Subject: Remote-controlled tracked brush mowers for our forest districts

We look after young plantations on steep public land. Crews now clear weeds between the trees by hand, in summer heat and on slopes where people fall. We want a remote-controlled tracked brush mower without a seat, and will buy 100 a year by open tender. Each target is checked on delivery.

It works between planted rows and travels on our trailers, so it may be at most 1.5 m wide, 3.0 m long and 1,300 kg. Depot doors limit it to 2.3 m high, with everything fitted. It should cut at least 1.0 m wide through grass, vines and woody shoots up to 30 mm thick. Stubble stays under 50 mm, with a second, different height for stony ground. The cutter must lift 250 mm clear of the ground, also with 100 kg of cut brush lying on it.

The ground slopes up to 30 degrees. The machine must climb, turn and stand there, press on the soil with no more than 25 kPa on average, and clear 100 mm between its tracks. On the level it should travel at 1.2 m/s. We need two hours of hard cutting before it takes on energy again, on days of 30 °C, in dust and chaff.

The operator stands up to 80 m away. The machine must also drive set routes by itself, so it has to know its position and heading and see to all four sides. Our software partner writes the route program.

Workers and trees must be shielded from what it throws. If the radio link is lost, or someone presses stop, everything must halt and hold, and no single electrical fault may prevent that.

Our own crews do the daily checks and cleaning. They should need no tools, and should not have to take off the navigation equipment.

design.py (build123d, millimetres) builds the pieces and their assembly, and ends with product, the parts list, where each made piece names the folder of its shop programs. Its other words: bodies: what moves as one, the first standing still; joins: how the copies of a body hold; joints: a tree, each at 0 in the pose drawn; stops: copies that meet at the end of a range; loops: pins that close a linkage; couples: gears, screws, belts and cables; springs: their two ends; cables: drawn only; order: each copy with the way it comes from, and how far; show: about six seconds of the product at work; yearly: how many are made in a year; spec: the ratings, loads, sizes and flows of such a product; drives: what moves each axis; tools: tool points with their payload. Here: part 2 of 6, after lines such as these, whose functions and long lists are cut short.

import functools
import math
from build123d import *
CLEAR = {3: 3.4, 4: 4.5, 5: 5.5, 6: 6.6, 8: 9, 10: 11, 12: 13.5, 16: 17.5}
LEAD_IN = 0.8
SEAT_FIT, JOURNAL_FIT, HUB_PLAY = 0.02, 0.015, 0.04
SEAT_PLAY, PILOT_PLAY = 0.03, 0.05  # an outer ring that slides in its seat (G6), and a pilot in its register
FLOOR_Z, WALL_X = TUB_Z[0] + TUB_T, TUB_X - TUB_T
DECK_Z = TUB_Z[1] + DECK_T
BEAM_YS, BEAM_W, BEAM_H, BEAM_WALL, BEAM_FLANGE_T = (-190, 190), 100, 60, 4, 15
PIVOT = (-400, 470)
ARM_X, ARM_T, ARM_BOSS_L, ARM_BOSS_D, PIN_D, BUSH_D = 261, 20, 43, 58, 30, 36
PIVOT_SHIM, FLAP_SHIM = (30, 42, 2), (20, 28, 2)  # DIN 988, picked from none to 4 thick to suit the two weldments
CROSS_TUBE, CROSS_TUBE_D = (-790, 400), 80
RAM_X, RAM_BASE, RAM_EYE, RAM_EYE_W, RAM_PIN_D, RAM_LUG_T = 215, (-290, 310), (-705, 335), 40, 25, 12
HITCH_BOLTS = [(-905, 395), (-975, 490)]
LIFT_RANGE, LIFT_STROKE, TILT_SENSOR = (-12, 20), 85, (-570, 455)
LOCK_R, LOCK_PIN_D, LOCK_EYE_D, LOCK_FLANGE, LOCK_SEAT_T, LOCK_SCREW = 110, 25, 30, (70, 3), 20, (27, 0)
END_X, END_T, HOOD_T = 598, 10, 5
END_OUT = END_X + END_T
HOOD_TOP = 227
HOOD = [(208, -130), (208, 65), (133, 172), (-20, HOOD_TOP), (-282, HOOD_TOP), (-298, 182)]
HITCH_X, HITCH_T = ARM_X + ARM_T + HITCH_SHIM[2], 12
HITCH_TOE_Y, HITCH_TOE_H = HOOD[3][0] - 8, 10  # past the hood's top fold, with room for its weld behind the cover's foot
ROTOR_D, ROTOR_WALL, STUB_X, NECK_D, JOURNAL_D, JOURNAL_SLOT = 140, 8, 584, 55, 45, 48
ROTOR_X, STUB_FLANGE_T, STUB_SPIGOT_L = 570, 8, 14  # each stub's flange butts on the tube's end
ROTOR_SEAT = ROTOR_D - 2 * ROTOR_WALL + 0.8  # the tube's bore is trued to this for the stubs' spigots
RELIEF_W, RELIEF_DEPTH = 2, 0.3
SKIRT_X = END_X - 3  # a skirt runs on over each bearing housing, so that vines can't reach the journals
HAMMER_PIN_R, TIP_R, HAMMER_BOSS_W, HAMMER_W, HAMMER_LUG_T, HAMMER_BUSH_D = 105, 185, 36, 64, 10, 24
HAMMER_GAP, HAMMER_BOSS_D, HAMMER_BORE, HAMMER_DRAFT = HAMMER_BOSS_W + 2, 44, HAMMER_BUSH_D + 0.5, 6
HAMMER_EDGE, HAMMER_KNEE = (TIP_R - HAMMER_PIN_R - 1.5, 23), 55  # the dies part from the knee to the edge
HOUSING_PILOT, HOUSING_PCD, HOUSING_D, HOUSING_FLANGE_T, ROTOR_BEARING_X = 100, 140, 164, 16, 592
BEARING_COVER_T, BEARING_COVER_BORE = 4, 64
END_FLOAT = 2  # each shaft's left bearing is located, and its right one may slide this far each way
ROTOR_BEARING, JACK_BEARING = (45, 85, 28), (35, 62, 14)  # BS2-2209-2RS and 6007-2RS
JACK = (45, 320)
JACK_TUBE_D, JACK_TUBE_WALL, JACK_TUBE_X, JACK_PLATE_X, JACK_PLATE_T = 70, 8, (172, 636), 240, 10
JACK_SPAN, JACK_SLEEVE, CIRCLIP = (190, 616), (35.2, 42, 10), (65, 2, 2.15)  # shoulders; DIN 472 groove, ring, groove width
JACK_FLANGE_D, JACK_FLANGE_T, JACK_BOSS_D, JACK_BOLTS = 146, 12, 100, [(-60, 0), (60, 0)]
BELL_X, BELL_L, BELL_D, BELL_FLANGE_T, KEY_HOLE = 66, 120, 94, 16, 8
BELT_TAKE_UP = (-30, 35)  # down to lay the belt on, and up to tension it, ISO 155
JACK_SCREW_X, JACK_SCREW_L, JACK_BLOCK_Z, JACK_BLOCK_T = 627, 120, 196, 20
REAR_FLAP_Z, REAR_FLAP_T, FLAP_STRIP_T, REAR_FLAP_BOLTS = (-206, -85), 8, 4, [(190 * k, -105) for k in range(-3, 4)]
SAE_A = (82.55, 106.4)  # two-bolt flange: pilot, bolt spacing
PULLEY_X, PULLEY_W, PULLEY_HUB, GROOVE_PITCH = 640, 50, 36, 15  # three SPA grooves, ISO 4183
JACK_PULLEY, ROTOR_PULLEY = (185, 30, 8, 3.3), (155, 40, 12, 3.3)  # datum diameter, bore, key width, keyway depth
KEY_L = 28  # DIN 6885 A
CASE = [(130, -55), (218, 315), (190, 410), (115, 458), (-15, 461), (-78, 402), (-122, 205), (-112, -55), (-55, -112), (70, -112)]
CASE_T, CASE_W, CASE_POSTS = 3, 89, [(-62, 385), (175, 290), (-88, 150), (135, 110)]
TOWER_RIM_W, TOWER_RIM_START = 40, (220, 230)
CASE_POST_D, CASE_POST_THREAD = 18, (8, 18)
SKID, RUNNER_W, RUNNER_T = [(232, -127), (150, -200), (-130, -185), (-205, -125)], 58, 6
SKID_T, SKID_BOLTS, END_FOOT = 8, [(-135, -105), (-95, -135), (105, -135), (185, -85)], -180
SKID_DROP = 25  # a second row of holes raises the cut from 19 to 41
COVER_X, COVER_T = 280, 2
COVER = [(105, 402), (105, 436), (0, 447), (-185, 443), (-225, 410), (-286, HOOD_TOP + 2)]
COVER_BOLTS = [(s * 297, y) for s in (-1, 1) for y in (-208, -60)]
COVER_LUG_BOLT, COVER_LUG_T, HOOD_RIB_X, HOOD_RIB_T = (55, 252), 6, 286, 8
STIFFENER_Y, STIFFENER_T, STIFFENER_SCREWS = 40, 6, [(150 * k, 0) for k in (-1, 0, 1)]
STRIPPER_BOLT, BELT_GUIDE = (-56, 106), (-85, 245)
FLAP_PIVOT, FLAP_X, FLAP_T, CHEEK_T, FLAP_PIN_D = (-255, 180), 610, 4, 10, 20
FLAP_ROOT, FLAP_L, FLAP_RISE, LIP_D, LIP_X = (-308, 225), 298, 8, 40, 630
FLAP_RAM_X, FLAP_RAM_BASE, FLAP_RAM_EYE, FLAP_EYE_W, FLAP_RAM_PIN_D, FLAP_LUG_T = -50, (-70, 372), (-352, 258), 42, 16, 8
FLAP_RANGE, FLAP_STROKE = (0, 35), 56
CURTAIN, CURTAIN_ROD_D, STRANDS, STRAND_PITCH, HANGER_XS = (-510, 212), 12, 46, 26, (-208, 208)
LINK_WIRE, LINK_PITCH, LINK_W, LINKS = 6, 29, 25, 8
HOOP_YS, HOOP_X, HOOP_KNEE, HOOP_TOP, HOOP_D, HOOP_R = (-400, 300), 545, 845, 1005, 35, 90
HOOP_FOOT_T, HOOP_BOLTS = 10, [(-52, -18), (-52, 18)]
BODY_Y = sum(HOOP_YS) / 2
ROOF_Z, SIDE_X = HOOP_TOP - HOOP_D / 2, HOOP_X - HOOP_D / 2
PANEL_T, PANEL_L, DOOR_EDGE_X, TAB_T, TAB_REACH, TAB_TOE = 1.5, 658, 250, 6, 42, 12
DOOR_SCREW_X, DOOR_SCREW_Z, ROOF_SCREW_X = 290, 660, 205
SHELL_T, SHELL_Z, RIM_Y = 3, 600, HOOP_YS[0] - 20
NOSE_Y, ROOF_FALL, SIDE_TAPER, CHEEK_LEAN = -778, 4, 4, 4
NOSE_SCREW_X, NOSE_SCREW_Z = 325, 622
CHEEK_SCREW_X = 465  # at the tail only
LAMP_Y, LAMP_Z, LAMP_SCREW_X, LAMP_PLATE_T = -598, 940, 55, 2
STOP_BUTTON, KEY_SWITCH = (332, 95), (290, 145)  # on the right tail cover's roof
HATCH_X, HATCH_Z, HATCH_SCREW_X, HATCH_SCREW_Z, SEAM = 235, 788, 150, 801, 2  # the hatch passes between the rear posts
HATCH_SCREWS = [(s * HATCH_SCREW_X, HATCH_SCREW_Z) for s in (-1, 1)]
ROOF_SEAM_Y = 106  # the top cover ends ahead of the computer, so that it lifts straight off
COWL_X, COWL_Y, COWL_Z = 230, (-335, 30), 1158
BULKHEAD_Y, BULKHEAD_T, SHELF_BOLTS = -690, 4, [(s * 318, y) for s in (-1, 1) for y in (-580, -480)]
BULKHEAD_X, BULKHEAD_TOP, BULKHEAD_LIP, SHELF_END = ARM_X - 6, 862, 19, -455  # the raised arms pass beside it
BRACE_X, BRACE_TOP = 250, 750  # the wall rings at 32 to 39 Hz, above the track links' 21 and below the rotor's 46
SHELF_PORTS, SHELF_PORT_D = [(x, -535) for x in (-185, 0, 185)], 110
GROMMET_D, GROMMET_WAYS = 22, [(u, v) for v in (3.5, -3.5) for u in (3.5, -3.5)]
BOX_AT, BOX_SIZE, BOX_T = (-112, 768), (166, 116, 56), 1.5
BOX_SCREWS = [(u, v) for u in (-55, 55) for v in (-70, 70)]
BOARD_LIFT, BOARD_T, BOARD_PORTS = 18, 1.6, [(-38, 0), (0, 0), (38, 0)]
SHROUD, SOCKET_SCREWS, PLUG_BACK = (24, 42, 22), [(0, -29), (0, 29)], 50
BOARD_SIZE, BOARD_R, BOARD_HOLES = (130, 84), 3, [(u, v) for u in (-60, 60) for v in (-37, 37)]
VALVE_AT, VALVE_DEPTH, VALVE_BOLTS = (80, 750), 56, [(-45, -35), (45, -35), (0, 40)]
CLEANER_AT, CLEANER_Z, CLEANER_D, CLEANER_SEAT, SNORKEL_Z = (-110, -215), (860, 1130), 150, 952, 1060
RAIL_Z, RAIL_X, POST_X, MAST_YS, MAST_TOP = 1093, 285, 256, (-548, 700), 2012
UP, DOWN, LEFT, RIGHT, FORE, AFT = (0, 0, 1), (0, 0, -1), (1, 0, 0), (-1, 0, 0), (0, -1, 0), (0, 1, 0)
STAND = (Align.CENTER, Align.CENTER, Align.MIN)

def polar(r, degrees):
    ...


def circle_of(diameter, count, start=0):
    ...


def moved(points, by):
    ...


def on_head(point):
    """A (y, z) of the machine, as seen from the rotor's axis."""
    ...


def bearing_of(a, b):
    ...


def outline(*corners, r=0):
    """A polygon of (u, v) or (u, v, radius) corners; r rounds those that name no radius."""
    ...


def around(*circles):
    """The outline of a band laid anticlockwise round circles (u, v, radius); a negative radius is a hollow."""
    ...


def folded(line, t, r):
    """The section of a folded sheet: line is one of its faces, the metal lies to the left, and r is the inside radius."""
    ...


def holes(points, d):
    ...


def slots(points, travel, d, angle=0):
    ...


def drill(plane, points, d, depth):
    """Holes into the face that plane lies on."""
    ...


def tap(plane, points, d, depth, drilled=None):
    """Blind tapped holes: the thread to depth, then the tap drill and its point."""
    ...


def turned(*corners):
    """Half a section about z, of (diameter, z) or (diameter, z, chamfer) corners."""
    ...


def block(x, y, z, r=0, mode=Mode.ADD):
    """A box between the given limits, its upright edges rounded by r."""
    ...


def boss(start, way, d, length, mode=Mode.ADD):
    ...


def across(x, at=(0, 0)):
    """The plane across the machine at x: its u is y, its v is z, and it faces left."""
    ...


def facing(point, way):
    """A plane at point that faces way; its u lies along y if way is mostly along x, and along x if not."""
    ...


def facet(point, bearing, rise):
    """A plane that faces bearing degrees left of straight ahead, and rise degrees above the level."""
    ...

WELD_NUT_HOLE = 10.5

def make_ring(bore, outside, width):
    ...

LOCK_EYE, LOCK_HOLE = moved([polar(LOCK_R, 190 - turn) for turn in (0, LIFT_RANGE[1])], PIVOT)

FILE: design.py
def make_lift_arm():
    with BuildPart() as part:
        with BuildSketch():
            add(around((*PIVOT, 48), (CROSS_TUBE[0], CROSS_TUBE[1] + 155, -100), (*HITCH_BOLTS[1], 36), (*HITCH_BOLTS[0], 36),
                       (*CROSS_TUBE, 52)))
            holes([PIVOT], ARM_BOSS_D + 0.3)
            holes([CROSS_TUBE], 30)
            holes(HITCH_BOLTS, CLEAR[16])
            holes([LOCK_EYE], LOCK_EYE_D)
            holes(moved([(-20, 0), (20, 0)], TILT_SENSOR), 6)
        extrude(amount=ARM_T)
    return part.part


def make_tube(d, wall, length):
    with BuildPart() as part:
        with BuildSketch():
            Circle(d / 2)
            holes([(0, 0)], d - 2 * wall)
        extrude(amount=length / 2, both=True)
    return part.part


LIFT_TUBE = (CROSS_TUBE_D, 5, 2 * ARM_X)


def make_lift_tube():
    return make_tube(*LIFT_TUBE)


def make_ram_eye_lug():
    with BuildPart() as part:
        with BuildSketch():
            add(around((*CROSS_TUBE, CROSS_TUBE_D / 2 + 14), (*RAM_EYE, 30)))
            holes([CROSS_TUBE], CROSS_TUBE_D + 0.3)
            holes([RAM_EYE], RAM_PIN_D)
        extrude(amount=RAM_LUG_T)
    return part.part


def make_ram_base_lug():
    foot, heel = FLOOR_Z - RAM_BASE[1], BEAM_YS[0] + BEAM_W / 2 + 5 - RAM_BASE[0]  # it stands on both webs of the front cross beam
    with BuildPart() as part:
        with BuildSketch():
            add(outline((-45, foot), (heel, foot), (heel, foot + 14), (20, 32, 28), (-30, 32, 24)))
            holes([(0, 0)], RAM_PIN_D)
        extrude(amount=RAM_LUG_T)
    return part.part


def make_ram_pin(d, grip, thread):
    with BuildPart() as part:
        revolve(turned((0, -grip), (d - 0.25, -grip, LEAD_IN), (d - 0.25, 0), (d + 8, 0), (d + 8, 5, LEAD_IN), (0, 5)), Axis.Z)
        tap(facing((0, 0, -grip), DOWN), [(0, 0)], thread, 2 * thread + 2)
    return part.part


LIFT_GRIP, FLAP_GRIP = RAM_EYE_W + 2 * RAM_LUG_T + 1.5, FLAP_EYE_W + 2 * FLAP_LUG_T + 1.5


def make_lift_ram_pin():
    return make_ram_pin(RAM_PIN_D, LIFT_GRIP, 10)


def make_flap_ram_pin():
    return make_ram_pin(FLAP_RAM_PIN_D, FLAP_GRIP, 8)


def ram_lengths(start, stroke, base, eye, pivot, turns):
    """The stroke lies evenly about the joint's range, so that the piston stops the joint at both ends."""
    eyes = moved([polar(math.dist(pivot, eye), bearing_of(pivot, eye) + turn) for turn in turns], pivot)
    length, middle = math.dist(base, eye), sum(math.dist(base, p) for p in eyes) / 2
    return start, start + stroke + PISTON_L, start + stroke / 2 + length - middle, length


# Bore, rod, pin, eye width, where the bore begins and ends, where the piston stands, length between the pins
PISTON_L = 25
LIFT_RAM = (50, 28, RAM_PIN_D, RAM_EYE_W, *ram_lengths(80, LIFT_STROKE, RAM_BASE, RAM_EYE, PIVOT, [-a for a in LIFT_RANGE]))
FLAP_RAM = (32, 18, FLAP_RAM_PIN_D, FLAP_EYE_W, *ram_lengths(79, FLAP_STROKE, FLAP_RAM_BASE, FLAP_RAM_EYE, FLAP_PIVOT, FLAP_RANGE))


def make_ram_barrel(size):
    bore, rod, pin, width, start, end, _, _ = size
    outside = 1.2 * bore
    with BuildPart() as part:
        revolve(turned((0, 0.7 * pin), (0.6 * bore, 0.7 * pin), (0.6 * bore, 2.2 * pin), (outside, 2.2 * pin, 3), (outside, end + 18, 2),
                       (rod + 0.1, end + 18), (rod + 0.1, end), (bore, end), (bore, start), (0, start)), Axis.Z)
        boss((-width / 2, 0, 0), LEFT, 2 * pin, width)
        boss((-width / 2, 0, 0), LEFT, pin, width, Mode.SUBTRACT)
        for z in (start + 5, end - 5):
            boss((0, bore / 2 + 1, z), AFT, 16, 0.1 * bore + 9)  # G1/4 ports
    return part.part


def make_ram_rod(size):
    bore, rod, pin, width, _, _, piston, length = size
    with BuildPart() as part:
        revolve(turned((0, piston), (bore - 0.1, piston), (bore - 0.1, piston + PISTON_L), (rod, piston + PISTON_L),
                       (rod, length - 0.6 * pin), (0, length - 0.6 * pin)), Axis.Z)
        boss((-width / 2, 0, length), LEFT, 1.9 * pin, width)
        boss((-width / 2, 0, length), LEFT, pin, width, Mode.SUBTRACT)
    return part.part


def make_tilt_sensor():
    with BuildPart() as part:
        block((-28, 28), (-14, 14), (0, 4), 6)
        block((-13, 13), (-14, 14), (4, 14), 3)
        drill(Plane.XY.offset(4), [(-20, 0), (20, 0)], CLEAR[6], 4)
    return part.part


# ---------------------------------------------------------------- Flail head

HOOD_R, HOUSING_BOLTS, JACKING_HOLES = 10, circle_of(HOUSING_PCD, 6, -90), circle_of(HOUSING_PCD, 2)
FLAP_PLANE = facet((0, *FLAP_ROOT), 180, 90 - FLAP_RISE)  # the flap's top face; its v points to the rear


def on_flap(along, above=0):
    spot = FLAP_PLANE.from_local_coords((0, -along, above))
    return spot.Y, spot.Z


def hood_z(y):
    """The height of the hood's sloping back."""
    (y0, z0), (y1, z1) = HOOD[2:4]
    return z0 + (z1 - z0) * (y - y0) / (y1 - y0)


LIP = on_flap(FLAP_L - 3, -FLAP_T - LIP_D / 2)


def make_hood():
    with BuildPart() as part:
        extrude(Plane.YZ * folded(HOOD, HOOD_T, HOOD_R), END_X, both=True)
        drill(Plane.XY.offset(HOOD_TOP), COVER_BOLTS, WELD_NUT_HOLE, HOOD_T)
        drill(facing((0, HOOD[0][0] - HOOD_T, 0), FORE), REAR_FLAP_BOLTS, CLEAR[8], HOOD_T)
    return part.part


def make_rear_flap():  # belting that closes the hood's back down to the skids' soles
    with BuildPart() as part:
        block((2 - END_X, END_X - 2), REAR_FLAP_Z, (0, REAR_FLAP_T), 5)
        drill(Plane.XY.offset(REAR_FLAP_T), REAR_FLAP_BOLTS, CLEAR[8], REAR_FLAP_T)
    return part.part


def make_rear_flap_strip():
    with BuildPart() as part:
        block((8 - END_X, END_X - 8), (REAR_FLAP_Z[1] - 40, REAR_FLAP_Z[1]), (0, FLAP_STRIP_T), 5)
        drill(Plane.XY.offset(FLAP_STRIP_T), REAR_FLAP_BOLTS, CLEAR[8], FLAP_STRIP_T)
    return part.part


def jack_slots():
    """Motor, cross tube and jackshaft slide in these as one unit to tension the belt."""
    middle, travel = (JACK[0], JACK[1] + sum(BELT_TAKE_UP) / 2), BELT_TAKE_UP[1] - BELT_TAKE_UP[0]
    slots([middle], travel, JACK_TUBE_D + 4, 90)
    slots(moved(JACK_BOLTS, middle), travel, CLEAR[12], 90)


def make_end_plate(side):
    tower = [(*p, 13) for p in CASE[1:6]] + [(-104, 282)] if side > 0 else [(165, 182, 40), (80, 250, 40), (-10, 270, 60)]
    front = [(-205, 288, 30), (-283, 238, 30), (-312, 185, 25), (-290, 138, 20), (-160, 105, 15), (-190, -85, 30), (-120, END_FOOT, 20)]
    with BuildPart() as part:
        with BuildSketch():
            add(outline((140, END_FOOT, 20), (225, -120, 20), (225, 70, 60), *tower, *front))
            holes([(0, 0)], HOUSING_PILOT + 0.3)
            Rectangle(JOURNAL_SLOT, 200, align=(Align.CENTER, Align.MAX), mode=Mode.SUBTRACT)  # the rotor's journal comes in from below
            holes(HOUSING_BOLTS[1:], 10)
            holes(SKID_BOLTS + moved(SKID_BOLTS, (0, -SKID_DROP)), 10)
            holes([FLAP_PIVOT], 12.5)
            holes([STRIPPER_BOLT], CLEAR[10])
            slots([(-195, 255)], 25, 24)  # lifting eye
            if side > 0:
                jack_slots()
                holes([BELT_GUIDE], CLEAR[8])
        extrude(amount=END_T)
    return part.part


def make_slot_filler():  # shuts the journal's slot, on the housing's lowest bolt
    half, top = JOURNAL_SLOT / 2 - 0.3, 3 - HOUSING_PILOT / 2
    with BuildPart() as part:
        with BuildSketch():
            add(outline((-half, END_FOOT), (half, END_FOOT), (half, top), (-half, top)))
            holes([(0, 0)], HOUSING_PILOT + 0.3)
            holes(HOUSING_BOLTS[:1], 10)
        extrude(amount=END_T)
    return part.part


def make_vine_stripper():  # its foot scrapes the rotor tube's end, and its head stands against the hood
    y, top = STRIPPER_BOLT[0], HOOD_TOP - HOOD_T - 0.5
    with BuildPart() as part:
        with BuildSketch():
            add(outline((y - 16, 45), (y + 24, 45), (y + 24, top), (y - 16, top), r=3))
            holes([(0, 0)], ROTOR_D + 6)
            holes([STRIPPER_BOLT], 10)
        extrude(amount=END_T)
    return part.part


def make_hitch_lug():  # it saddles three folds of the hood, so that the tracks' push doesn't dish the flat between them
    bend = HOOD_T + HOOD_R
    with BuildPart() as part:
        with BuildSketch():
            add(outline((HOOD[1][0], -20), (280, 75, 25), (280, 130, 25), (192, 248, 25), (HITCH_TOE_Y, HOOD_TOP + HITCH_TOE_H, 4),
                        (HITCH_TOE_Y, HOOD_TOP), (*HOOD[3], bend), (*HOOD[2], bend), (*HOOD[1], bend)))
            holes(map(on_head, HITCH_BOLTS), CLEAR[16])
        extrude(amount=HITCH_T)
    return part.part


def make_bearing_stand():  # a fork for the cross tube
    (y, z), half, top = JACK, 80, JACK[1] + BELT_TAKE_UP[1] + 22
    with BuildPart() as part:
        with BuildSketch():
            add(outline((-14, hood_z(-14)), (112, hood_z(112)), (y + half, z - 55), (y + half, top, 15), (y - half, top, 15),
                        (y - half, z - 55)))
            jack_slots()
            with Locations((y, top)):
                Rectangle(JACK_TUBE_D + 4, 2 * (top - z), mode=Mode.SUBTRACT)
        extrude(amount=JACK_PLATE_T)
    return part.part


def make_jack_block():
    with BuildPart() as part:
        block((END_OUT - JACK_SCREW_X, 12), (-25, 25), (0, JACK_BLOCK_T))
        drill(Plane.XY.offset(JACK_BLOCK_T), [(0, 0)], 12, JACK_BLOCK_T)
    return part.part


SAE_A_BOLTS = [(-SAE_A[1] / 2, 0), (SAE_A[1] / 2, 0)]


def make_flap_ram_stand():  # it reaches from one fold of the hood to the next
    (y, z), toe = FLAP_RAM_BASE, HOOD[4][0] + 20
    with BuildPart() as part:
        with BuildSketch():
            add(outline((toe, HOOD_TOP), (y + 42, HOOD_TOP), (y + 20, z + 20, 18), (y - 17, z + 20, 17), (y - 60, HOOD_TOP + 50, 40),
                        (toe, HOOD_TOP + 12)))
            holes([FLAP_RAM_BASE], FLAP_RAM_PIN_D)
        extrude(amount=FLAP_LUG_T)
    return part.part


def make_case_post():
    with BuildPart() as part:
        Cylinder(CASE_POST_D / 2, CASE_W, align=STAND)
        tap(Plane.XY.offset(CASE_W), [(0, 0)], *CASE_POST_THREAD)
    return part.part


def make_case_band(rear):
    """The two bands meet in the middle of the case's top and bottom."""
    top, bottom = [tuple((a + b) / 2 for a, b in zip(CASE[k], CASE[k + 1])) for k in (3, 8)]
    with BuildPart() as part:
        extrude(folded([bottom, CASE[9], *CASE[:4], top] if rear else [top, *CASE[4:9], bottom], CASE_T, 10), CASE_W)
    return part.part


def make_tower_rim():  # it stands inward round the left end plate's tower and down to the hood, and stiffens it against the belt
    down = (Vector(*CASE[6]) - Vector(*CASE[5])).normalized()
    foot = Vector(*CASE[5]) + down * ((HOOD_TOP - CASE_T * down.X - CASE[5][1]) / down.Y)
    with BuildPart() as part:
        extrude(folded([TOWER_RIM_START, *CASE[1:6], (foot.X, foot.Y)], CASE_T, 10), TOWER_RIM_W)
    return part.part


def make_case_lid():
    with BuildPart() as part:
        with BuildSketch():
            add(outline(*CASE, r=10 + CASE_T))
            holes(CASE_POSTS, CLEAR[8])
            slots([(JACK[0], JACK[1] - 100 - 18 * k) for k in range(5)], 80, 6)  # vents
        extrude(amount=CASE_T)
    return part.part


def make_skid_plate():
    with BuildPart() as part:
        with BuildSketch():
            add(outline(SKID[3], (*SKID[2], 10), (*SKID[1], 10), SKID[0], (225, -25, 10), (165, -25, 10), (150, -68, 20), (85, -124, 20),
                        (-65, -124, 20), (-122, -68, 10), (-178, -68, 10)))
            holes(SKID_BOLTS, CLEAR[10])
        extrude(amount=SKID_T)
    return part.part


def make_skid_runner():
    with BuildPart() as part:
        extrude(folded(SKID, RUNNER_T, 10), RUNNER_W)
    return part.part


def make_bearing_guard():
    with BuildPart() as part:
        with BuildSketch():
            add(outline(SKID[3], (*SKID[2], 10), (*SKID[1], 10), SKID[0], (225, -25, 15), (40, 15, 30), (-60, -10, 30)))
            holes(SKID_BOLTS, 30)
            slots([(95, -35)], 50, 22, -12)
        extrude(amount=RUNNER_T)
    return part.part


ROTOR_TUBE, ROTOR_SEAT_L = (ROTOR_D, ROTOR_WALL, 2 * ROTOR_X), STUB_SPIGOT_L + 2
ROTOR_SKIRT = (ROTOR_D, ROTOR_WALL, SKIRT_X - ROTOR_X - STUB_FLANGE_T)


def make_rotor_tube():  # cold-drawn tube, EN 10305-1
    with BuildPart() as part:
        add(make_tube(*ROTOR_TUBE))
        for way in (1, -1):
            drill(facing((0, 0, way * ROTOR_X), (0, 0, way)), [(0, 0)], ROTOR_SEAT, ROTOR_SEAT_L)
    return part.part


def make_rotor_skirt():
    return make_tube(*ROTOR_SKIRT)


def keyway(d, width, depth, middle):
    """DIN 6885 A, on the +x side of a shaft along z."""
    with BuildSketch(Plane((d / 2 - depth, 0, middle), x_dir=UP, z_dir=LEFT)) as seat:
        SlotOverall(KEY_L, width)
    extrude(seat.sketch, depth + 1, dir=LEFT, mode=Mode.SUBTRACT)


KEY_X, PULLEY_END = PULLEY_X + PULLEY_HUB / 2, PULLEY_X + PULLEY_HUB - 1
KEY_DEPTH, ROTOR_JOURNAL, JACK_JOURNAL = {8: 4, 12: 5}, JOURNAL_D + JOURNAL_FIT, JACK_BEARING[0] + JOURNAL_FIT


def make_rotor_stub_blank(driven):  # z is measured from the rotor's middle
    spigot, pilot, seat = ROTOR_SEAT - 2 * PILOT_PLAY, ROTOR_D - 2 * ROTOR_WALL - 0.6, ROTOR_PULLEY[1] - HUB_PLAY
    back, face = ROTOR_X - STUB_SPIGOT_L, ROTOR_X + STUB_FLANGE_T
    shoulder = ROTOR_BEARING_X + (0 if driven else END_FLOAT)
    end = shoulder + ROTOR_BEARING[2] - 1
    tip = [(ROTOR_JOURNAL, PULLEY_X - 1, LEAD_IN), (seat, PULLEY_X - 1), (seat, PULLEY_END, LEAD_IN),
           (0, PULLEY_END)] if driven else [(ROTOR_JOURNAL, end, LEAD_IN), (0, end)]
    with BuildPart() as part:
        revolve(turned((0, back), (spigot, back, 1), (spigot, ROTOR_X), (ROTOR_D, ROTOR_X, 2.5), (ROTOR_D, face, 1.5), (pilot, face),
                       (pilot, STUB_X, 1), (NECK_D, STUB_X), (NECK_D, shoulder, 0.5),
                       (ROTOR_JOURNAL, shoulder), *tip), Axis.Z)
        tap(Plane.XY.offset(tip[-1][1]), [(0, 0)], 12, 26)
    return part.part


def stub_reliefs(driven):
    """The grinding wheel's run-out at each shoulder: where it starts, and its root's diameter."""
    journal, seat = JOURNAL_D - 2 * RELIEF_DEPTH, ROTOR_PULLEY[1] - 2 * RELIEF_DEPTH
    return [(ROTOR_BEARING_X, journal), (PULLEY_X - 1, seat)] if driven else [(ROTOR_BEARING_X + END_FLOAT, journal)]


def make_rotor_stub(driven):
    with BuildPart() as part:
        add(make_rotor_stub_blank(driven))
        for z, root in stub_reliefs(driven):
            revolve(turned((root, z), (root + 2, z), (root + 2, z + RELIEF_W), (root, z + RELIEF_W)), Axis.Z, mode=Mode.SUBTRACT)
        if driven:
            keyway(ROTOR_PULLEY[1], ROTOR_PULLEY[2], KEY_DEPTH[12], KEY_X)
    return part.part


def make_hammer_lug():
    with BuildPart() as part:
        with BuildSketch():
            add(around((HAMMER_PIN_R, 0, 22), (30, 0, 36)))
            Circle(ROTOR_D / 2, mode=Mode.SUBTRACT)
            add(outline((0, -40), (64.5, -40), (64.5, 40), (0, 40)), mode=Mode.SUBTRACT)  # no feather edges
            holes([(HAMMER_PIN_R, 0)], 16.5)
        extrude(amount=HAMMER_LUG_T)
    return part.part


def make_hammer_forging():  # x points away from the rotor, y the way it strikes and the dies close
    (tip, rise), neck, blade, reach = HAMMER_EDGE, HAMMER_BOSS_W / 2, HAMMER_W / 2, 45
    draft = reach * math.tan(math.radians(HAMMER_DRAFT))
    stations = [(-30, 0, neck), (28, 0, neck), (HAMMER_KNEE, 0, blade), (2 * tip - HAMMER_KNEE, 2 * rise, blade)]  # x, parting, half width
    with BuildPart() as part:
        with BuildSketch() as plan:
            add(outline((0, -14), (58, -14, 18), (tip, rise), (tip - 2, rise + 1.6), (50, 5, 14), (0, 14)))
            Circle(HAMMER_BOSS_D / 2)
            fillet(plan.vertices().filter_by(lambda v: abs(Vector(v).length - HAMMER_BOSS_D / 2) < 0.01 and abs(v.Y) > 1), 8)
        extrude(amount=blade + 1, both=True)
        loft([across(x, (y, 0)) * outline((-reach, draft - w), (0, -w), (reach, draft - w), (reach, w - draft), (0, w), (-reach, w - draft))
              for x, y, w in stations], ruled=True, mode=Mode.INTERSECT)
    return part.part


def make_hammer():
    with BuildPart() as part:
        add(make_hammer_forging())
        Cylinder(HAMMER_BORE / 2, HAMMER_W, mode=Mode.SUBTRACT)
    return part.part


def make_hammer_bush():
    with BuildPart() as part:
        revolve(turned((HAMMER_BUSH_D, 0, 0.5), (HAMMER_BUSH_D, HAMMER_GAP, 0.5), (16.5, HAMMER_GAP), (16.5, 0)), Axis.Z)
    return part.part


def make_rotor_housing():  # z = 0 on the end plate. It is open outward, so that a sleeve reaches both rings of the bearing
    seat, floor = ROTOR_BEARING[1], ROTOR_BEARING_X - END_OUT
    face = Plane.XY.offset(HOUSING_FLANGE_T)
    with BuildPart() as part:
        revolve(turned((HOUSING_PILOT, floor - 5, 1), (HOUSING_PILOT, 0), (HOUSING_D, 0), (HOUSING_D, HOUSING_FLANGE_T, 1),
                       (seat + SEAT_PLAY, HOUSING_FLANGE_T, LEAD_IN), (seat + SEAT_PLAY, floor), (seat - 10, floor),
                       (seat - 10, floor - 1.5), (NECK_D + 1, floor - 1.5), (NECK_D + 1, floor - 5)), Axis.Z)
        drill(face, HOUSING_BOLTS, CLEAR[10], HOUSING_FLANGE_T)
        drill(face, JACKING_HOLES, 10, HOUSING_FLANGE_T)
    return part.part

def make_bearing_cover():
    with BuildPart() as part:
        with BuildSketch():
            Circle(HOUSING_D / 2)
            holes([(0, 0)], BEARING_COVER_BORE)
            holes(HOUSING_BOLTS, CLEAR[10])
        extrude(amount=BEARING_COVER_T)
    return part.part


def make_housing_plug():
    skirt = BEARING_COVER_BORE + 1.2
    with BuildPart() as part:
        revolve(turned((58, -BEARING_COVER_T), (skirt, -BEARING_COVER_T, 1), (skirt, 0), (72, 0), (72, 3), (64, 11), (0, 11), (0, 8),
                       (58, 8)), Axis.Z)
    return part.part


def make_rotor_sleeve():  # the pulley clamps the left bearing's inner ring through it
    bore, rim, length = JOURNAL_D + 0.2, BEARING_COVER_BORE - 2, PULLEY_X - ROTOR_BEARING_X - ROTOR_BEARING[2]
    with BuildPart() as part:
        revolve(turned((bore, 0, 0.5), (NECK_D, 0), (NECK_D, 3), (rim, 3), (rim, length, 0.5), (bore, length)), Axis.Z)
    return part.part


def make_jackshaft_housing():  # one is welded to the cross tube; the other slides on its end, up to the end plate
    bore, length = JACK_TUBE_D + 0.1, JACK_TUBE_X[1] - END_OUT
    with BuildPart() as part:
        revolve(turned((JACK_FLANGE_D, 0), (JACK_FLANGE_D, JACK_FLANGE_T, 1), (JACK_BOSS_D, JACK_FLANGE_T), (JACK_BOSS_D, length, 1),
                       (bore, length, LEAD_IN), (bore, 0, LEAD_IN)), Axis.Z)
        drill(Plane.XY.offset(JACK_FLANGE_T), JACK_BOLTS, 12, JACK_FLANGE_T)
    return part.part


COUPLING_X = (82, 166)
COUPLING_KEY_X = COUPLING_X[1] - 17
COUPLING_SCREWS = [(10, 11), (74, (JACK_PULLEY[1] - HUB_PLAY) / 2)]  # along the coupling, and the radius of the shaft there
CIRCLIP_X = JACK_SPAN[1] + JACK_BEARING[2]
KEY_HOLES = [COUPLING_X[0] + along - BELL_X for along, _ in COUPLING_SCREWS]


def make_cross_tube_blank():  # z is measured from the head's middle
    (start, end), seat, bore = JACK_TUBE_X, JACK_BEARING[1] + SEAT_PLAY, JACK_TUBE_D - 2 * JACK_TUBE_WALL
    inner, outer = JACK_SPAN[0] + END_FLOAT, JACK_SPAN[1]
    with BuildPart() as part:
        revolve(turned((JACK_TUBE_D, start, LEAD_IN), (JACK_TUBE_D, end, LEAD_IN), (seat, end, LEAD_IN), (seat, outer), (bore, outer),
                       (bore, inner), (seat, inner), (seat, start, LEAD_IN)), Axis.Z)
    return part.part


def make_cross_tube():
    with BuildPart() as part:
        add(make_cross_tube_blank())
        boss((0, 0, CIRCLIP_X), UP, CIRCLIP[0], CIRCLIP[2], Mode.SUBTRACT)
    return part.part


def make_circlip():
    with BuildPart() as part:
        add(make_ring(CIRCLIP[0] - 11, CIRCLIP[0], CIRCLIP[1]))
        block((0, CIRCLIP[0]), (-8, 8), (0, CIRCLIP[1]), mode=Mode.SUBTRACT)
    return part.part


def make_jackshaft_sleeve():
    bore, rim, length = JACK_SLEEVE
    with BuildPart() as part:
        revolve(turned((bore, 0, 0.3), (rim, 0, 0.3), (rim, length, 0.3), (bore, length, 0.3)), Axis.Z)
    return part.part


def make_motor_bell():  # SAE A pad: it centres the motor on the cross tube and shuts the coupling in
    register, socket, floor = SAE_A[0] + PILOT_PLAY, JACK_TUBE_D + 0.1, JACK_TUBE_X[0] - BELL_X
    with BuildPart() as part:
        revolve(turned((130, 0, 1), (130, BELL_FLANGE_T, 1), (BELL_D, BELL_FLANGE_T), (BELL_D, BELL_L, 3), (socket, BELL_L, LEAD_IN),
                       (socket, floor), (80, floor), (80, 10), (register, 10), (register, 0, LEAD_IN)), Axis.Z)
        drill(Plane.XY.offset(BELL_FLANGE_T), SAE_A_BOLTS, 10, BELL_FLANGE_T)
        for z in KEY_HOLES:
            boss((0, 0, z), AFT, KEY_HOLE, BELL_D, Mode.SUBTRACT)
    return part.part


def make_jackshaft():  # z is measured from the head's middle
    d, seat, (inner, outer), start = JACK_JOURNAL, JACK_PULLEY[1] - HUB_PLAY, JACK_SPAN, COUPLING_X[1] - 35
    with BuildPart() as part:
        revolve(turned((0, start), (seat, start, LEAD_IN), (seat, COUPLING_X[1] + 1), (d, COUPLING_X[1] + 1, LEAD_IN), (d, inner),
                       (40, inner), (40, outer), (d, outer),
                       (d, PULLEY_X - 1, LEAD_IN), (seat, PULLEY_X - 1), (seat, PULLEY_END, LEAD_IN), (0, PULLEY_END)), Axis.Z)
        for middle in (COUPLING_KEY_X, KEY_X):
            keyway(JACK_PULLEY[1], JACK_PULLEY[2], KEY_DEPTH[8], middle)
        tap(Plane.XY.offset(PULLEY_END), [(0, 0)], 12, 26)
    return part.part


GROOVE_ZS = [PULLEY_W / 2 + k * GROOVE_PITCH for k in (-1, 0, 1)]
GROOVE_CREST, GROOVE_DEPTH = 2.75, 11


def vee(datum, out, z):
    """The two flanks of a 38 degree SPA groove, out millimetres beyond its datum diameter."""
    half = 5.5 + out * math.tan(math.radians(19))
    return (datum + 2 * out, z - half), (datum + 2 * out, z + half)


def make_pulley_blank(size):
    datum, bore, _, _ = size
    rim = datum + 2 * GROOVE_CREST
    with BuildPart() as part:
        revolve(turned((rim, 0, 0.5), (rim, PULLEY_W, 0.5), (datum - 46, PULLEY_W), (datum - 46, PULLEY_HUB), (bore, PULLEY_HUB, 0.5),
                       (bore, 0, 0.5)), Axis.Z)
    return part.part


def make_pulley(size):
    datum, bore, key, depth = size
    with BuildPart() as part:
        add(make_pulley_blank(size))
        for z in GROOVE_ZS:
            revolve(turned(*vee(datum, -GROOVE_DEPTH, z), *vee(datum, GROOVE_CREST + 1, z)[::-1]), Axis.Z, mode=Mode.SUBTRACT)
        block((0, bore / 2 + depth), (-key / 2, key / 2), (0, PULLEY_HUB), mode=Mode.SUBTRACT)
    return part.part


def make_belt():
    def loop(out, z):
        return Pos(0, 0, z) * around((0, 0, ROTOR_PULLEY[0] / 2 + out), (*JACK, JACK_PULLEY[0] / 2 + out))

    top = GROOVE_CREST + 0.5
    with BuildPart() as part:
        extrude(loop(top + 2, 3), PULLEY_W - 6)
        extrude(loop(top, 3), PULLEY_W - 6, mode=Mode.SUBTRACT)
        for z in GROOVE_ZS:
            (_, a), (_, d) = vee(0, top, z)
            (_, b), (_, c) = vee(0, -7, z)
            rib = extrude(loop(top + 1, a), d - a, mode=Mode.PRIVATE)
            add(rib - Solid.make_loft([loop(out, at).outer_wire() for out, at in ((top, a), (-7, b), (-7, c), (top, d))], ruled=True))
    return part.part


def make_coupling():  # jaw coupling size 28
    length = COUPLING_X[1] - COUPLING_X[0]
    with BuildPart() as part:
        revolve(turned((22, 0), (50, 0, 1), (50, 20), (65, 20, 1), (65, length - 20, 1), (50, length - 20), (50, length, 1),
                       (JACK_PULLEY[1], length), (JACK_PULLEY[1], length - 38), (22, length - 38)), Axis.Z)
        block((0, JACK_PULLEY[1] / 2 + JACK_PULLEY[3]), (-4, 4), (length - 38, length), mode=Mode.SUBTRACT)
        block((0, 13.8), (-3, 3), (0, length - 38), mode=Mode.SUBTRACT)
        for z, _ in COUPLING_SCREWS:
            boss((0, 0, z), AFT, 6, 30, Mode.SUBTRACT)
    return part.part


def make_rotor_motor():  # SAE A two-bolt flange
    with BuildPart() as part:
        extrude(around((*SAE_A_BOLTS[0], 14), (0, -0.1, 48), (*SAE_A_BOLTS[1], 14)) + around((*SAE_A_BOLTS[1], 14), (0, 0.1, 48),
                (*SAE_A_BOLTS[0], 14)), -14)
        Cylinder(SAE_A[0] / 2, 6, align=STAND)
        block((-40, 40), (-50, 50), (-150, -14), 16)
        block((-46, 46), (-54, 54), (-190, -150), 12)
        for v in (-26, 26):
            boss((46, v, -170), LEFT, 34, 14)  # G3/4 ports
        drill(Plane.XY, SAE_A_BOLTS, CLEAR[10], 14)
        drill(Plane.XY.offset(6), [(0, 0)], 22.06, 60)
    return part.part


def make_motor_shaft():
    with BuildPart() as part:
        boss((0, 0, -53.5), UP, 22, 106)
        block((0, 13.5), (-3, 3), (20, 50))
    return part.part


COVER_R = 8


def make_motor_cover():
    with BuildPart() as part:
        extrude(Plane.YZ * folded(COVER, COVER_T, COVER_R), COVER_X, both=True)
        notch = outline((FLAP_RAM_X - 28, 200), (FLAP_RAM_X + 28, 200), (FLAP_RAM_X + 22, 312, 14), (FLAP_RAM_X - 22, 312, 14))
        extrude(Plane(FRONT_OF_COVER.origin, x_dir=LEFT, z_dir=FRONT_OF_COVER.z_dir) * Pos(0, -COVER[-1][1]) * notch, 10, both=True,
                mode=Mode.SUBTRACT)
        drill(STIFFENER_SEAT.offset(1), STIFFENER_SCREWS, CLEAR[8], COVER_T + 2)
    return part.part


FRONT_OF_COVER = facet((0, *COVER[-1]), 0, 90 - bearing_of(COVER[-1], COVER[-2]))


def make_cover_side(side):
    """It stands inside the cover's end, with a foot that is bolted to the hood."""
    face, foot, notch = COVER_X - 2 * COVER_T, (-224, -35), JACK[1] + BELT_TAKE_UP[1] + JACK_TUBE_D / 2 + 5
    inside = outline(*[(*p, COVER_R + COVER_T) for p in COVER[1:-1]], COVER[-1],
                     (COVER[0][0], COVER[-1][1])).outer_wire().offset_2d(-COVER_T, kind=Kind.INTERSECTION)
    with BuildPart() as part:
        with BuildSketch(across(face)):
            add(Face(inside))
            add(outline((-300, 200), (120, 200), (120, HOOD_TOP + 10), (-300, HOOD_TOP + 10)), mode=Mode.SUBTRACT)
            if side > 0:
                add(outline((0, 220), (120, 220), (120, notch), (0, notch, 30)), mode=Mode.SUBTRACT)  # over the cross tube at full take-up
            else:
                holes([COVER_LUG_BOLT], CLEAR[8])
        extrude(amount=COVER_T)
        extrude(Plane.XZ.offset(-foot[1]) * folded([(face, HOOD_TOP + 12), (face, HOOD_TOP), (COVER_X + 32, HOOD_TOP)], COVER_T, 2),
                foot[1] - foot[0])
        drill(Plane.XY.offset(HOOD_TOP + COVER_T), [p for p in COVER_BOLTS if p[0] > 0], CLEAR[8], COVER_T)
        if side < 0:
            mirror(about=Plane.YZ, mode=Mode.REPLACE)
    return part.part


BACK_OF_COVER = facet((0, *COVER[2]), 180, bearing_of(COVER[1], COVER[2]) - 90)
STIFFENER_SEAT = BACK_OF_COVER.shift_origin(BACK_OF_COVER.from_local_coords((0, STIFFENER_Y, 0)))


def make_cover_stiffener():  # it carries the cover's top over the open back
    with BuildPart() as part:
        block((20 - COVER_X, COVER_X - 20), (-20, 20), (0, STIFFENER_T), 5)
        drill(Plane.XY.offset(STIFFENER_T), STIFFENER_SCREWS, 8, STIFFENER_T)
    return part.part


def make_cover_lug():
    y, z = COVER_LUG_BOLT
    with BuildPart() as part:
        with BuildSketch():
            add(outline((y - 20, hood_z(y - 20)), (y + 20, hood_z(y + 20)), (y + 15, z + 15, 10), (y - 15, z + 15, 10)))
            holes([COVER_LUG_BOLT], 8)
        extrude(amount=COVER_LUG_T)
    return part.part


def make_hood_rib():  # over the hood's front fold; it fends brush off the cover's foot
    (y, z), lip = HOOD[4], tuple((2 * a + b) / 3 for a, b in zip(*HOOD[4:]))
    with BuildPart() as part:
        extrude(outline((y + 54, z), (y + 54, z + 24, 6), (y + 36, z + 24, 10), (y - 16, z + 2, 6), (y - 16, lip[1]), lip,
                        (y, z, HOOD_T + HOOD_R)), HOOD_RIB_T)
    return part.part


def make_flap_sheet():
    with BuildPart() as part:
        block((-FLAP_X, FLAP_X), (-FLAP_L, 0), (-FLAP_T, 0))
    return part.part


def make_flap_cheek():
    with BuildPart() as part:
        with BuildSketch():
            add(around((*FLAP_PIVOT, 30), (*on_flap(5, -18), 24), (*LIP, 31), (CURTAIN[0] - 10, CURTAIN[1] - 8, 24)))
            holes([FLAP_PIVOT], FLAP_PIN_D)
            holes([LIP], LIP_D + 0.3)
            holes([CURTAIN], CURTAIN_ROD_D + 0.5)
        extrude(amount=CHEEK_T)
    return part.part


LIP_TUBE = (LIP_D, 3, 2 * LIP_X)


def make_lip_tube():
    return make_tube(*LIP_TUBE)


FLAP_TUBE, FLAP_TUBE_AT, VENT_D = (LIP_D, 3, 2 * FLAP_X), on_flap(45, -FLAP_T - LIP_D / 2), 4


def make_flap_tube():  # carries the cylinder's force out to the cheeks
    with BuildPart() as part:
        add(make_tube(*FLAP_TUBE))
        boss((0, 0, 0), FORE, VENT_D, LIP_D, Mode.SUBTRACT)
    return part.part


def make_flap_lug():
    with BuildPart() as part:
        with BuildSketch():
            add(outline(on_flap(105), on_flap(12), (*on_flap(26, 44), 16), (*on_flap(62, 44), 16)))
            holes([FLAP_RAM_EYE], FLAP_RAM_PIN_D)
        extrude(amount=FLAP_LUG_T)
    return part.part


def make_rod_hanger():
    y, z = CURTAIN
    with BuildPart() as part:
        with BuildSketch():
            add(outline(on_flap(235, -FLAP_T), (y - 11, z - 13, 9), (y + 11, z - 13, 9), on_flap(165, -FLAP_T)))
            holes([CURTAIN], CURTAIN_ROD_D + 0.5)
        extrude(amount=FLAP_T)
    return part.part


FLAP_BUSH_L = FLAP_X + CHEEK_T + FLAP_SHIM[2] + 0.5 - END_OUT


def make_flap_bush():
    with BuildPart() as part:
        revolve(turned((FLAP_PIN_D - 0.25, 0, 0.5), (FLAP_PIN_D - 0.25, FLAP_BUSH_L), (32, FLAP_BUSH_L), (32, FLAP_BUSH_L + 4, 1),
                       (12.5, FLAP_BUSH_L + 4), (12.5, 0)), Axis.Z)
    return part.part


CURTAIN_ROD_X, CURTAIN_ROD_THREAD = FLAP_X + CHEEK_T + 0.5, (6, 14)


def make_curtain_rod():
    with BuildPart() as part:
        Cylinder(CURTAIN_ROD_D / 2, 2 * CURTAIN_ROD_X)
        for way in (1, -1):
            tap(facing((0, 0, way * CURTAIN_ROD_X), (0, 0, way)), [(0, 0)], *CURTAIN_ROD_THREAD)
    return part.part


def make_chain():
    """It hangs from a rod along x through the origin."""
    bend = (LINK_W - LINK_WIRE) / 2
    straight = LINK_PITCH - 1 + LINK_WIRE - 2 * bend
    path = (Plane.YZ * SlotCenterToCenter(straight, 2 * bend, rotation=90)).wire()
    link = sweep(Plane(path @ 0, z_dir=path % 0) * Circle(LINK_WIRE / 2), path)
    top = CURTAIN_ROD_D / 2 + LINK_WIRE / 2 - bend - straight / 2
    with BuildPart() as part:
        for k in range(LINKS):
            add(Pos(0, 0, top - k * LINK_PITCH) * Rot(0, 0, 90 * (k % 2)) * link)
    return part.part


# ---------------------------------------------------------------- Vacuum-formed covers
# Each is a body less the same body drawn one wall smaller, which is also the face of its tool.

SHELL_SIDE = facet((HOOP_X, HOOP_YS[0], NOSE_SCREW_Z), 90 - SIDE_TAPER, 0).offset(SHELL_T - HOOP_D / 2)
SHELL_ROOF = facet((0, HOOP_YS[0], HOOP_TOP), 0, 90 - ROOF_FALL).offset(SHELL_T - HOOP_D / 2)
SHELL_FACETS = [
    SHELL_SIDE,
    facet((SIDE_X + SHELL_T, RIM_Y, 842), 82, 45),  # shoulder
    facet((500, -682, 840), 20, -CHEEK_LEAN),  # cheek
    facet((360, -730, 835), 26, 44),  # brow
]
SHELL_MIDDLE = [SHELL_ROOF, facet((0, NOSE_Y, 0), 0, 0), facet((0, NOSE_Y, 842), 0, 52)]
SHELL_MARGIN = 30


def opposite(plane):
    return facing((-plane.origin.X, plane.origin.Y, plane.origin.Z), (-plane.z_dir.X, plane.z_dir.Y, plane.z_dir.Z))


def faceted(planes, inset):
    """The solid that lies behind all the planes, each set back by inset."""
    solid = Solid.make_box(2400, 2400, 2400, Plane((-1200, -1500, -400)))
    for plane in planes:
        solid = solid.split(plane.offset(-inset), keep=Keep.BOTTOM)
    return solid


def scoop(floor, corners, inset):
    """A pocket over the plane floor, within these anticlockwise corners, with leaning walls and a rounded foot."""
    spots = [floor.from_local_coords((*c, 0)) for c in corners]
    lean = polar(1, -SCOOP_LEAN)
    walls = [facing(a, (b - a).normalized().cross(floor.z_dir) * lean[0] + floor.z_dir * lean[1])
             for a, b in zip(spots, spots[1:] + spots[:1])]
    solid = faceted([*walls, facing(floor.origin, -floor.z_dir), floor.offset(110)], -inset)
    return solid.fillet(8 + inset, [e for e in solid.edges() if floor.to_local_coords(e.center()).Z < 100])


def both_sides(floor, corners):
    return [(floor, corners), (opposite(floor), [(u, -v) for u, v in corners[::-1]])]


SCOOP_LEAN = 25
LAMP_SEAT = facet((0, LAMP_Y, LAMP_Z), 0, 87)
NOSE_SCOOPS = [
    (facet((0, -742, 838), 0, 50), [(-215, -120), (215, -120), (95, 300), (-95, 300)]),  # the valley between the cheeks
    (facet((0, -660, 897), 0, 72), [(-100, -70), (100, -70), (72, 18), (-72, 18)]),  # the ledge before the lamp
    (LAMP_SEAT, [(-94, -150), (94, -150), (86, 42), (-86, 42)]),
    *both_sides(SHELL_SIDE.offset(-15), [(-400, -150), (-82, -150), (-82, 170), (-400, 200)]),  # the step behind each cheek
    *both_sides(facet((455, RIM_Y, 898), 84, 45), [(-260, -36), (-58, -26), (-58, 52), (-260, 62)]),
]
HANDHOLDS = [(facet((s * 205, -545, 957), 0, 86), [(-30, -120), (30, -120), (20, 10), (-20, 10)]) for s in (-1, 1)]


@functools.cache
def shell_body(inset, front):
    """The nose or the tail, running on past its rim and its lower edge."""
    ends = [facet((0, RIM_Y + SHELL_MARGIN + inset, 0), 180, 0), facet((0, 0, SHELL_Z - SHELL_MARGIN - inset), 0, -90)]
    seen = lambda edge: edge.center().Y < RIM_Y + SHELL_MARGIN - 1 and edge.center().Z > SHELL_Z - SHELL_MARGIN + 1
    with BuildPart() as body:
        add(faceted([*SHELL_FACETS, *map(opposite, SHELL_FACETS), *SHELL_MIDDLE, *ends], inset))
        fillet(body.edges().filter_by(seen), 48 - inset)
        for floor, corners in NOSE_SCOOPS + HANDHOLDS if front else ():
            add(scoop(floor, corners, inset), mode=Mode.SUBTRACT)
            fillet([e for e in body.edges(Select.LAST) if seen(e) and sharp(body.part, e)], 10 - inset)
    return body.part


def sharp(solid, edge):
    middle = edge.position_at(0.5)
    faces = [f for f in solid.faces() if any(edge.is_same(e) for e in f.edges())]
    return len(faces) == 2 and faces[0].normal_at(middle).get_angle(faces[1].normal_at(middle)) > 3


NOSE_TABS = [SHELL_ROOF.shift_origin(SHELL_ROOF.from_local_coords((x, -TAB_REACH, 0))) for x in (-NOSE_SCREW_X, NOSE_SCREW_X)]
NOSE_TABS += [Plane(p.from_local_coords((-TAB_REACH, 0, 0)), x_dir=p.z_dir.cross(-p.x_dir), z_dir=p.z_dir)
              for p in (SHELL_SIDE, opposite(SHELL_SIDE))]
STOP_SEAT, KEY_SEAT = [SHELL_ROOF.shift_origin(SHELL_ROOF.from_local_coords((u, -v, 0))) for u, v in (STOP_BUTTON, KEY_SWITCH)]
NOSE_WINDOW = [(-300, SHELL_Z - 20, 0), (300, SHELL_Z - 20, 0), (212, 690, 20), (178, 836, 12), (-178, 836, 12), (-212, 690, 20)]
PANEL_HOLE, LAMP_SCREWS = 7, [(-LAMP_SCREW_X, 0), (LAMP_SCREW_X, 0)]
GRIP_SEATS = [floor.shift_origin(floor.from_local_coords((0, -15, 0))) for floor, _ in HANDHOLDS]
NOSE_HOLES = [*[(p, [(0, 0)], PANEL_HOLE) for p in NOSE_TABS + GRIP_SEATS], (LAMP_SEAT, LAMP_SCREWS, PANEL_HOLE), (LAMP_SEAT, [(0, 0)], 10)]


def make_nose_cover():
    with BuildPart() as part:
        add(shell_wall(True, (-600, 600), SHELL_Z))
        extrude(Plane.XZ.offset(700) * outline(*NOSE_WINDOW), 100, mode=Mode.SUBTRACT)
        drill_cover(NOSE_HOLES)
    return part.part


def shell_wall(front, x, low):
    """The formed wall between those x, from that height up."""
    with BuildPart() as part:
        add(shell_body(0, front))
        add(shell_body(SHELL_T, front), mode=Mode.SUBTRACT)
        block(x, (-900, RIM_Y), (low, 1100), mode=Mode.INTERSECT)
    return part.part


def drill_cover(groups):
    for face, spots, d in groups:
        drill(face.offset(1), spots, d, SHELL_T + 2)


def cheek_tab(side):
    """On the cheek's outside, over the bracket that stands on the deck."""
    cheek = SHELL_FACETS[2] if side > 0 else opposite(SHELL_FACETS[2])
    inside = cheek.offset(-SHELL_T)
    return inside.shift_origin(Axis((side * CHEEK_SCREW_X, 0, NOSE_SCREW_Z), FORE).intersect(inside)).offset(SHELL_T)


# The tail is one forming, cut into two covers and a hatch. They are drawn as they would stand in the nose's place
TAIL_TABS = {side: [p for p in NOSE_TABS if p.origin.X * side > 0] + [cheek_tab(side)] for side in (1, -1)}
HATCH_TABS = [SHELL_ROOF.shift_origin(SHELL_ROOF.from_local_coords((x, -TAB_REACH, 0))) for x, _ in HATCH_SCREWS]
HATCH_SEATS = HATCH_TABS + [facing((x, NOSE_Y, z), FORE) for x, z in HATCH_SCREWS]
HATCH_HOLES = [(p, [(0, 0)], PANEL_HOLE) for p in HATCH_SEATS]
LEFT_TAIL_HOLES, RIGHT_TAIL_HOLES = [[(p, [(0, 0)], PANEL_HOLE) for p in TAIL_TABS[side]] for side in (-1, 1)]
RIGHT_TAIL_HOLES += [(p, [(0, 0)], 22.5) for p in (STOP_SEAT, KEY_SEAT)]


def make_tail_piece(x, low, groups):
    with BuildPart() as part:
        add(shell_wall(False, x, low))
        drill_cover(groups)
    return part.part


ROOF_YS = (HOOP_YS[0] + TAB_REACH, ROOF_SEAM_Y - 20, ROOF_SEAM_Y + 20, HOOP_YS[1] - TAB_REACH)
ROOF_SCREWS, ROOF_PANEL_SCREWS = [[(s * ROOF_SCREW_X, y) for s in (-1, 1) for y in ys] for ys in (ROOF_YS[:2], ROOF_YS[2:])]
ROOF_PORT, ROOF_X = (0, 235), DOOR_EDGE_X - SEAM
COWL_BACK = facet((0, COWL_Y[1], ROOF_Z + SHELL_T), 180, 22)
AIR_INLET = COWL_BACK.shift_origin(Axis((CLEANER_AT[0], 0, SNORKEL_Z), AFT).intersect(COWL_BACK))  # the engine's
ROOF_HOLES = [(Plane.XY.offset(ROOF_Z + SHELL_T), ROOF_SCREWS, PANEL_HOLE), (AIR_INLET, [(0, 0), *circle_of(42, 6)], 16)]


@functools.cache
def cowl_body(inset):
    """The top cover's cowl, which stands over the air cleaner, on its base."""
    top = ROOF_Z + SHELL_T
    walls = [facet((COWL_X, 0, top), 90, 6), facet((-COWL_X, 0, top), -90, 6), facet((0, COWL_Y[0], top), 0, 10), COWL_BACK]
    with BuildPart() as body:
        add(faceted([*walls, facet((0, COWL_Y[0], COWL_Z - 6), 0, 88), facet((0, 0, top - 20 - inset), 0, -90)], inset))
        fillet(body.edges().filter_by(lambda e: e.center().Z > top), 28 - inset)
        block((-COWL_X - 70, COWL_X + 70), (HOOP_YS[0] - 30, ROOF_SEAM_Y + 50), (top - 30, top - inset))
        fillet(body.edges().filter_by(lambda e: abs(e.center().Z - top + inset) < 0.01 and abs(e.center().X) < COWL_X + 10
                                      and COWL_Y[0] - 10 < e.center().Y < COWL_Y[1] + 10), 6 + inset)
    return body.part


def make_top_cover():
    with BuildPart() as part:
        add(cowl_body(0))
        add(cowl_body(SHELL_T), mode=Mode.SUBTRACT)
        block((-ROOF_X, ROOF_X), (BODY_Y - PANEL_L / 2, ROOF_SEAM_Y - SEAM / 2), (ROOF_Z, 1200), mode=Mode.INTERSECT)
        drill_cover(ROOF_HOLES)
    return part.part


def make_roof_panel():  # it stays in place under the computer, whose leads pass through it
    with BuildPart() as part:
        with BuildSketch():
            add(outline(*[(s * ROOF_X, y) for s, y in ((1, ROOF_SEAM_Y + SEAM / 2), (1, BODY_Y + PANEL_L / 2), (-1, BODY_Y + PANEL_L / 2),
                                                       (-1, ROOF_SEAM_Y + SEAM / 2))], r=2))
            holes(ROOF_PANEL_SCREWS, PANEL_HOLE)
            holes([ROOF_PORT], GROMMET_D)
        extrude(amount=SHELL_T)
    return part.part


# ---------------------------------------------------------------- Hoops, doors and the front bulkhead

HOOP_BASE = DECK_Z + HOOP_FOOT_T
HOOP_SHOULDER = HOOP_X - (HOOP_TOP - HOOP_KNEE)
HOOP_PATH = [(HOOP_X, HOOP_BASE), (HOOP_X, HOOP_KNEE), (HOOP_SHOULDER, HOOP_TOP), (-HOOP_SHOULDER, HOOP_TOP), (-HOOP_X, HOOP_KNEE),
             (-HOOP_X, HOOP_BASE)]
HOOP_WALL = 3


def make_hoop():
    with BuildPart() as part:
        with BuildLine(Plane.XZ) as path:
            FilletPolyline(*HOOP_PATH, radius=HOOP_R)
        with BuildSketch(Plane((HOOP_X, 0, HOOP_BASE))):
            Circle(HOOP_D / 2)
            holes([(0, 0)], HOOP_D - 2 * HOOP_WALL)
        sweep(path=path.line)
    return part.part


def make_hoop_foot():
    with BuildPart() as part:
        with BuildSketch():
            add(outline((-70, -35), (25, -35), (25, 35), (-70, 35), r=8))
            holes(HOOP_BOLTS, CLEAR[10])
            holes([(0, 0)], 12)  # vent
        extrude(amount=HOOP_FOOT_T)
    return part.part


def make_tab(screws):
    """Its v points to the hoop, and its last screw stands at v = 0."""
    with BuildPart() as part:
        with BuildSketch():
            add(outline((-14, screws[0] - 14), (14, screws[0] - 14), (14, TAB_REACH + TAB_TOE), (-14, TAB_REACH + TAB_TOE), r=4))
            holes([(0, v) for v in screws], 6)
        extrude(amount=-TAB_T)
    return part.part


def make_cover_tab():
    return make_tab([0])


def make_cheek_bracket():  # its origin is the screw's seat, and x points outward
    seat, low = facet((0, 0, 0), 90, -CHEEK_LEAN), DECK_Z - NOSE_SCREW_Z
    at = lambda z: (z * math.tan(math.radians(CHEEK_LEAN)), z)
    with BuildPart() as part:
        extrude(Plane.XZ * folded([(-48, low), at(low), at(14)], TAB_T, 8), 14, both=True)
        drill(seat, [(0, 0)], 6, TAB_T)
    return part.part


def make_roof_arm():  # it carries the roof panel and the top cover's back
    return make_tab([y - ROOF_YS[-1] for y in ROOF_YS[1:]])


POST_BRACKET_T = 8


def make_post_bracket():
    reach = HOOP_YS[0] - HOOP_D / 2 - MAST_YS[0]
    with BuildPart() as part:
        with BuildSketch():
            add(outline((-18, -18, 8), (18, -18, 8), (28, reach), (-28, reach)))
            holes([(0, 0)], CLEAR[8])
        extrude(amount=-POST_BRACKET_T)
    return part.part


DOOR_BULGE, HANDLE_Z, HANDLE_SCREWS = HOOP_X + 1, 792, [(0, -28), (0, 28)]
DOOR_SCREW_Y = (HOOP_YS[1] - HOOP_YS[0]) / 2 - TAB_REACH


def make_door():
    line = [(DOOR_EDGE_X, ROOF_Z), (398, ROOF_Z), (DOOR_BULGE, 842), (DOOR_BULGE, 712), (SIDE_X, 688), (SIDE_X, HOOP_BASE + 3)]
    with BuildPart() as part:
        extrude(Plane.XZ * folded(line, PANEL_T, 3), PANEL_L / 2, both=True)
        drill(Plane.XY.offset(ROOF_Z + PANEL_T), [(DOOR_SCREW_X, s * DOOR_SCREW_Y) for s in (-1, 1)], PANEL_HOLE, PANEL_T)
        drill(across(SIDE_X + PANEL_T), [(s * DOOR_SCREW_Y, DOOR_SCREW_Z) for s in (-1, 1)], PANEL_HOLE, PANEL_T)
        drill(across(DOOR_BULGE + PANEL_T, (0, HANDLE_Z)), HANDLE_SCREWS, CLEAR[5], PANEL_T)
    return part.part


def make_door_handle():
    with BuildPart() as part:
        block((-11, 11), (-38, 38), (0, 16), 8)
        block((-12, 12), (-20, 20), (0, 10), mode=Mode.SUBTRACT)
        drill(facing((0, 0, 0), DOWN), HANDLE_SCREWS, 5, 11)
    return part.part


def make_nose_grip():
    with BuildPart() as part:
        revolve(turned((0, 0), (24, 0), (24, 12, 3), (12, 12), (12, 38), (20, 38, 2), (20, 50, 4), (0, 50)), Axis.Z)
        drill(facing((0, 0, 0), DOWN), [(0, 0)], 6, 10)
    return part.part


def make_bulkhead():
    half = [(BULKHEAD_X, BULKHEAD_Y - 1, 0), (BULKHEAD_X, -637, 0), (332, -610, 10), (332, SHELF_END, 10)]
    section = [(BULKHEAD_Y + BULKHEAD_LIP, BULKHEAD_TOP + BULKHEAD_LIP), (BULKHEAD_Y, BULKHEAD_TOP), (BULKHEAD_Y, DECK_Z), (SHELF_END, DECK_Z)]
    front = facing((0, BULKHEAD_Y, 0), FORE)
    with BuildPart() as part:
        extrude(Plane.YZ * folded(section, BULKHEAD_T, 5), 340, both=True)
        extrude(Pos(0, 0, DECK_Z) * outline(*half, *[(-x, y, r) for x, y, r in half[::-1]]), 350, mode=Mode.INTERSECT)
        drill(Plane.XY.offset(DECK_Z + BULKHEAD_T), SHELF_BOLTS, CLEAR[8], BULKHEAD_T)
        drill(Plane.XY.offset(DECK_Z + BULKHEAD_T), SHELF_PORTS, SHELF_PORT_D, BULKHEAD_T)
        drill(front, moved(VALVE_BOLTS, VALVE_AT), CLEAR[8], BULKHEAD_T)
        drill(front, moved(BOX_SCREWS, BOX_AT), 4, BULKHEAD_T)
        drill(front, moved(BOARD_HOLES, BOX_AT), 3, BULKHEAD_T)
        for port in moved(BOARD_PORTS, BOX_AT):
            drill(front, moved(SOCKET_SCREWS, port), CLEAR[3], BULKHEAD_T)
        with BuildSketch(front):
            with Locations(*moved(BOARD_PORTS, BOX_AT)):
                RectangleRounded(SHROUD[0] + 2, SHROUD[1] + 3, 3)
        extrude(amount=-BULKHEAD_T, mode=Mode.SUBTRACT)
    return part.part


def make_bulkhead_brace():  # one at each end ties the wall back to the shelf, beside the decks
    y, z, top, toe = BULKHEAD_Y + BULKHEAD_T, DECK_Z + BULKHEAD_T, BRACE_TOP, SHELF_END - 5
    with BuildPart() as part:
        extrude(outline((y, z + 8), (y + 8, z), (toe, z), (toe, z + 18), (y + 105, z + 70, 90), (y + 14, top), (y, top)), BULKHEAD_T)
    return part.part
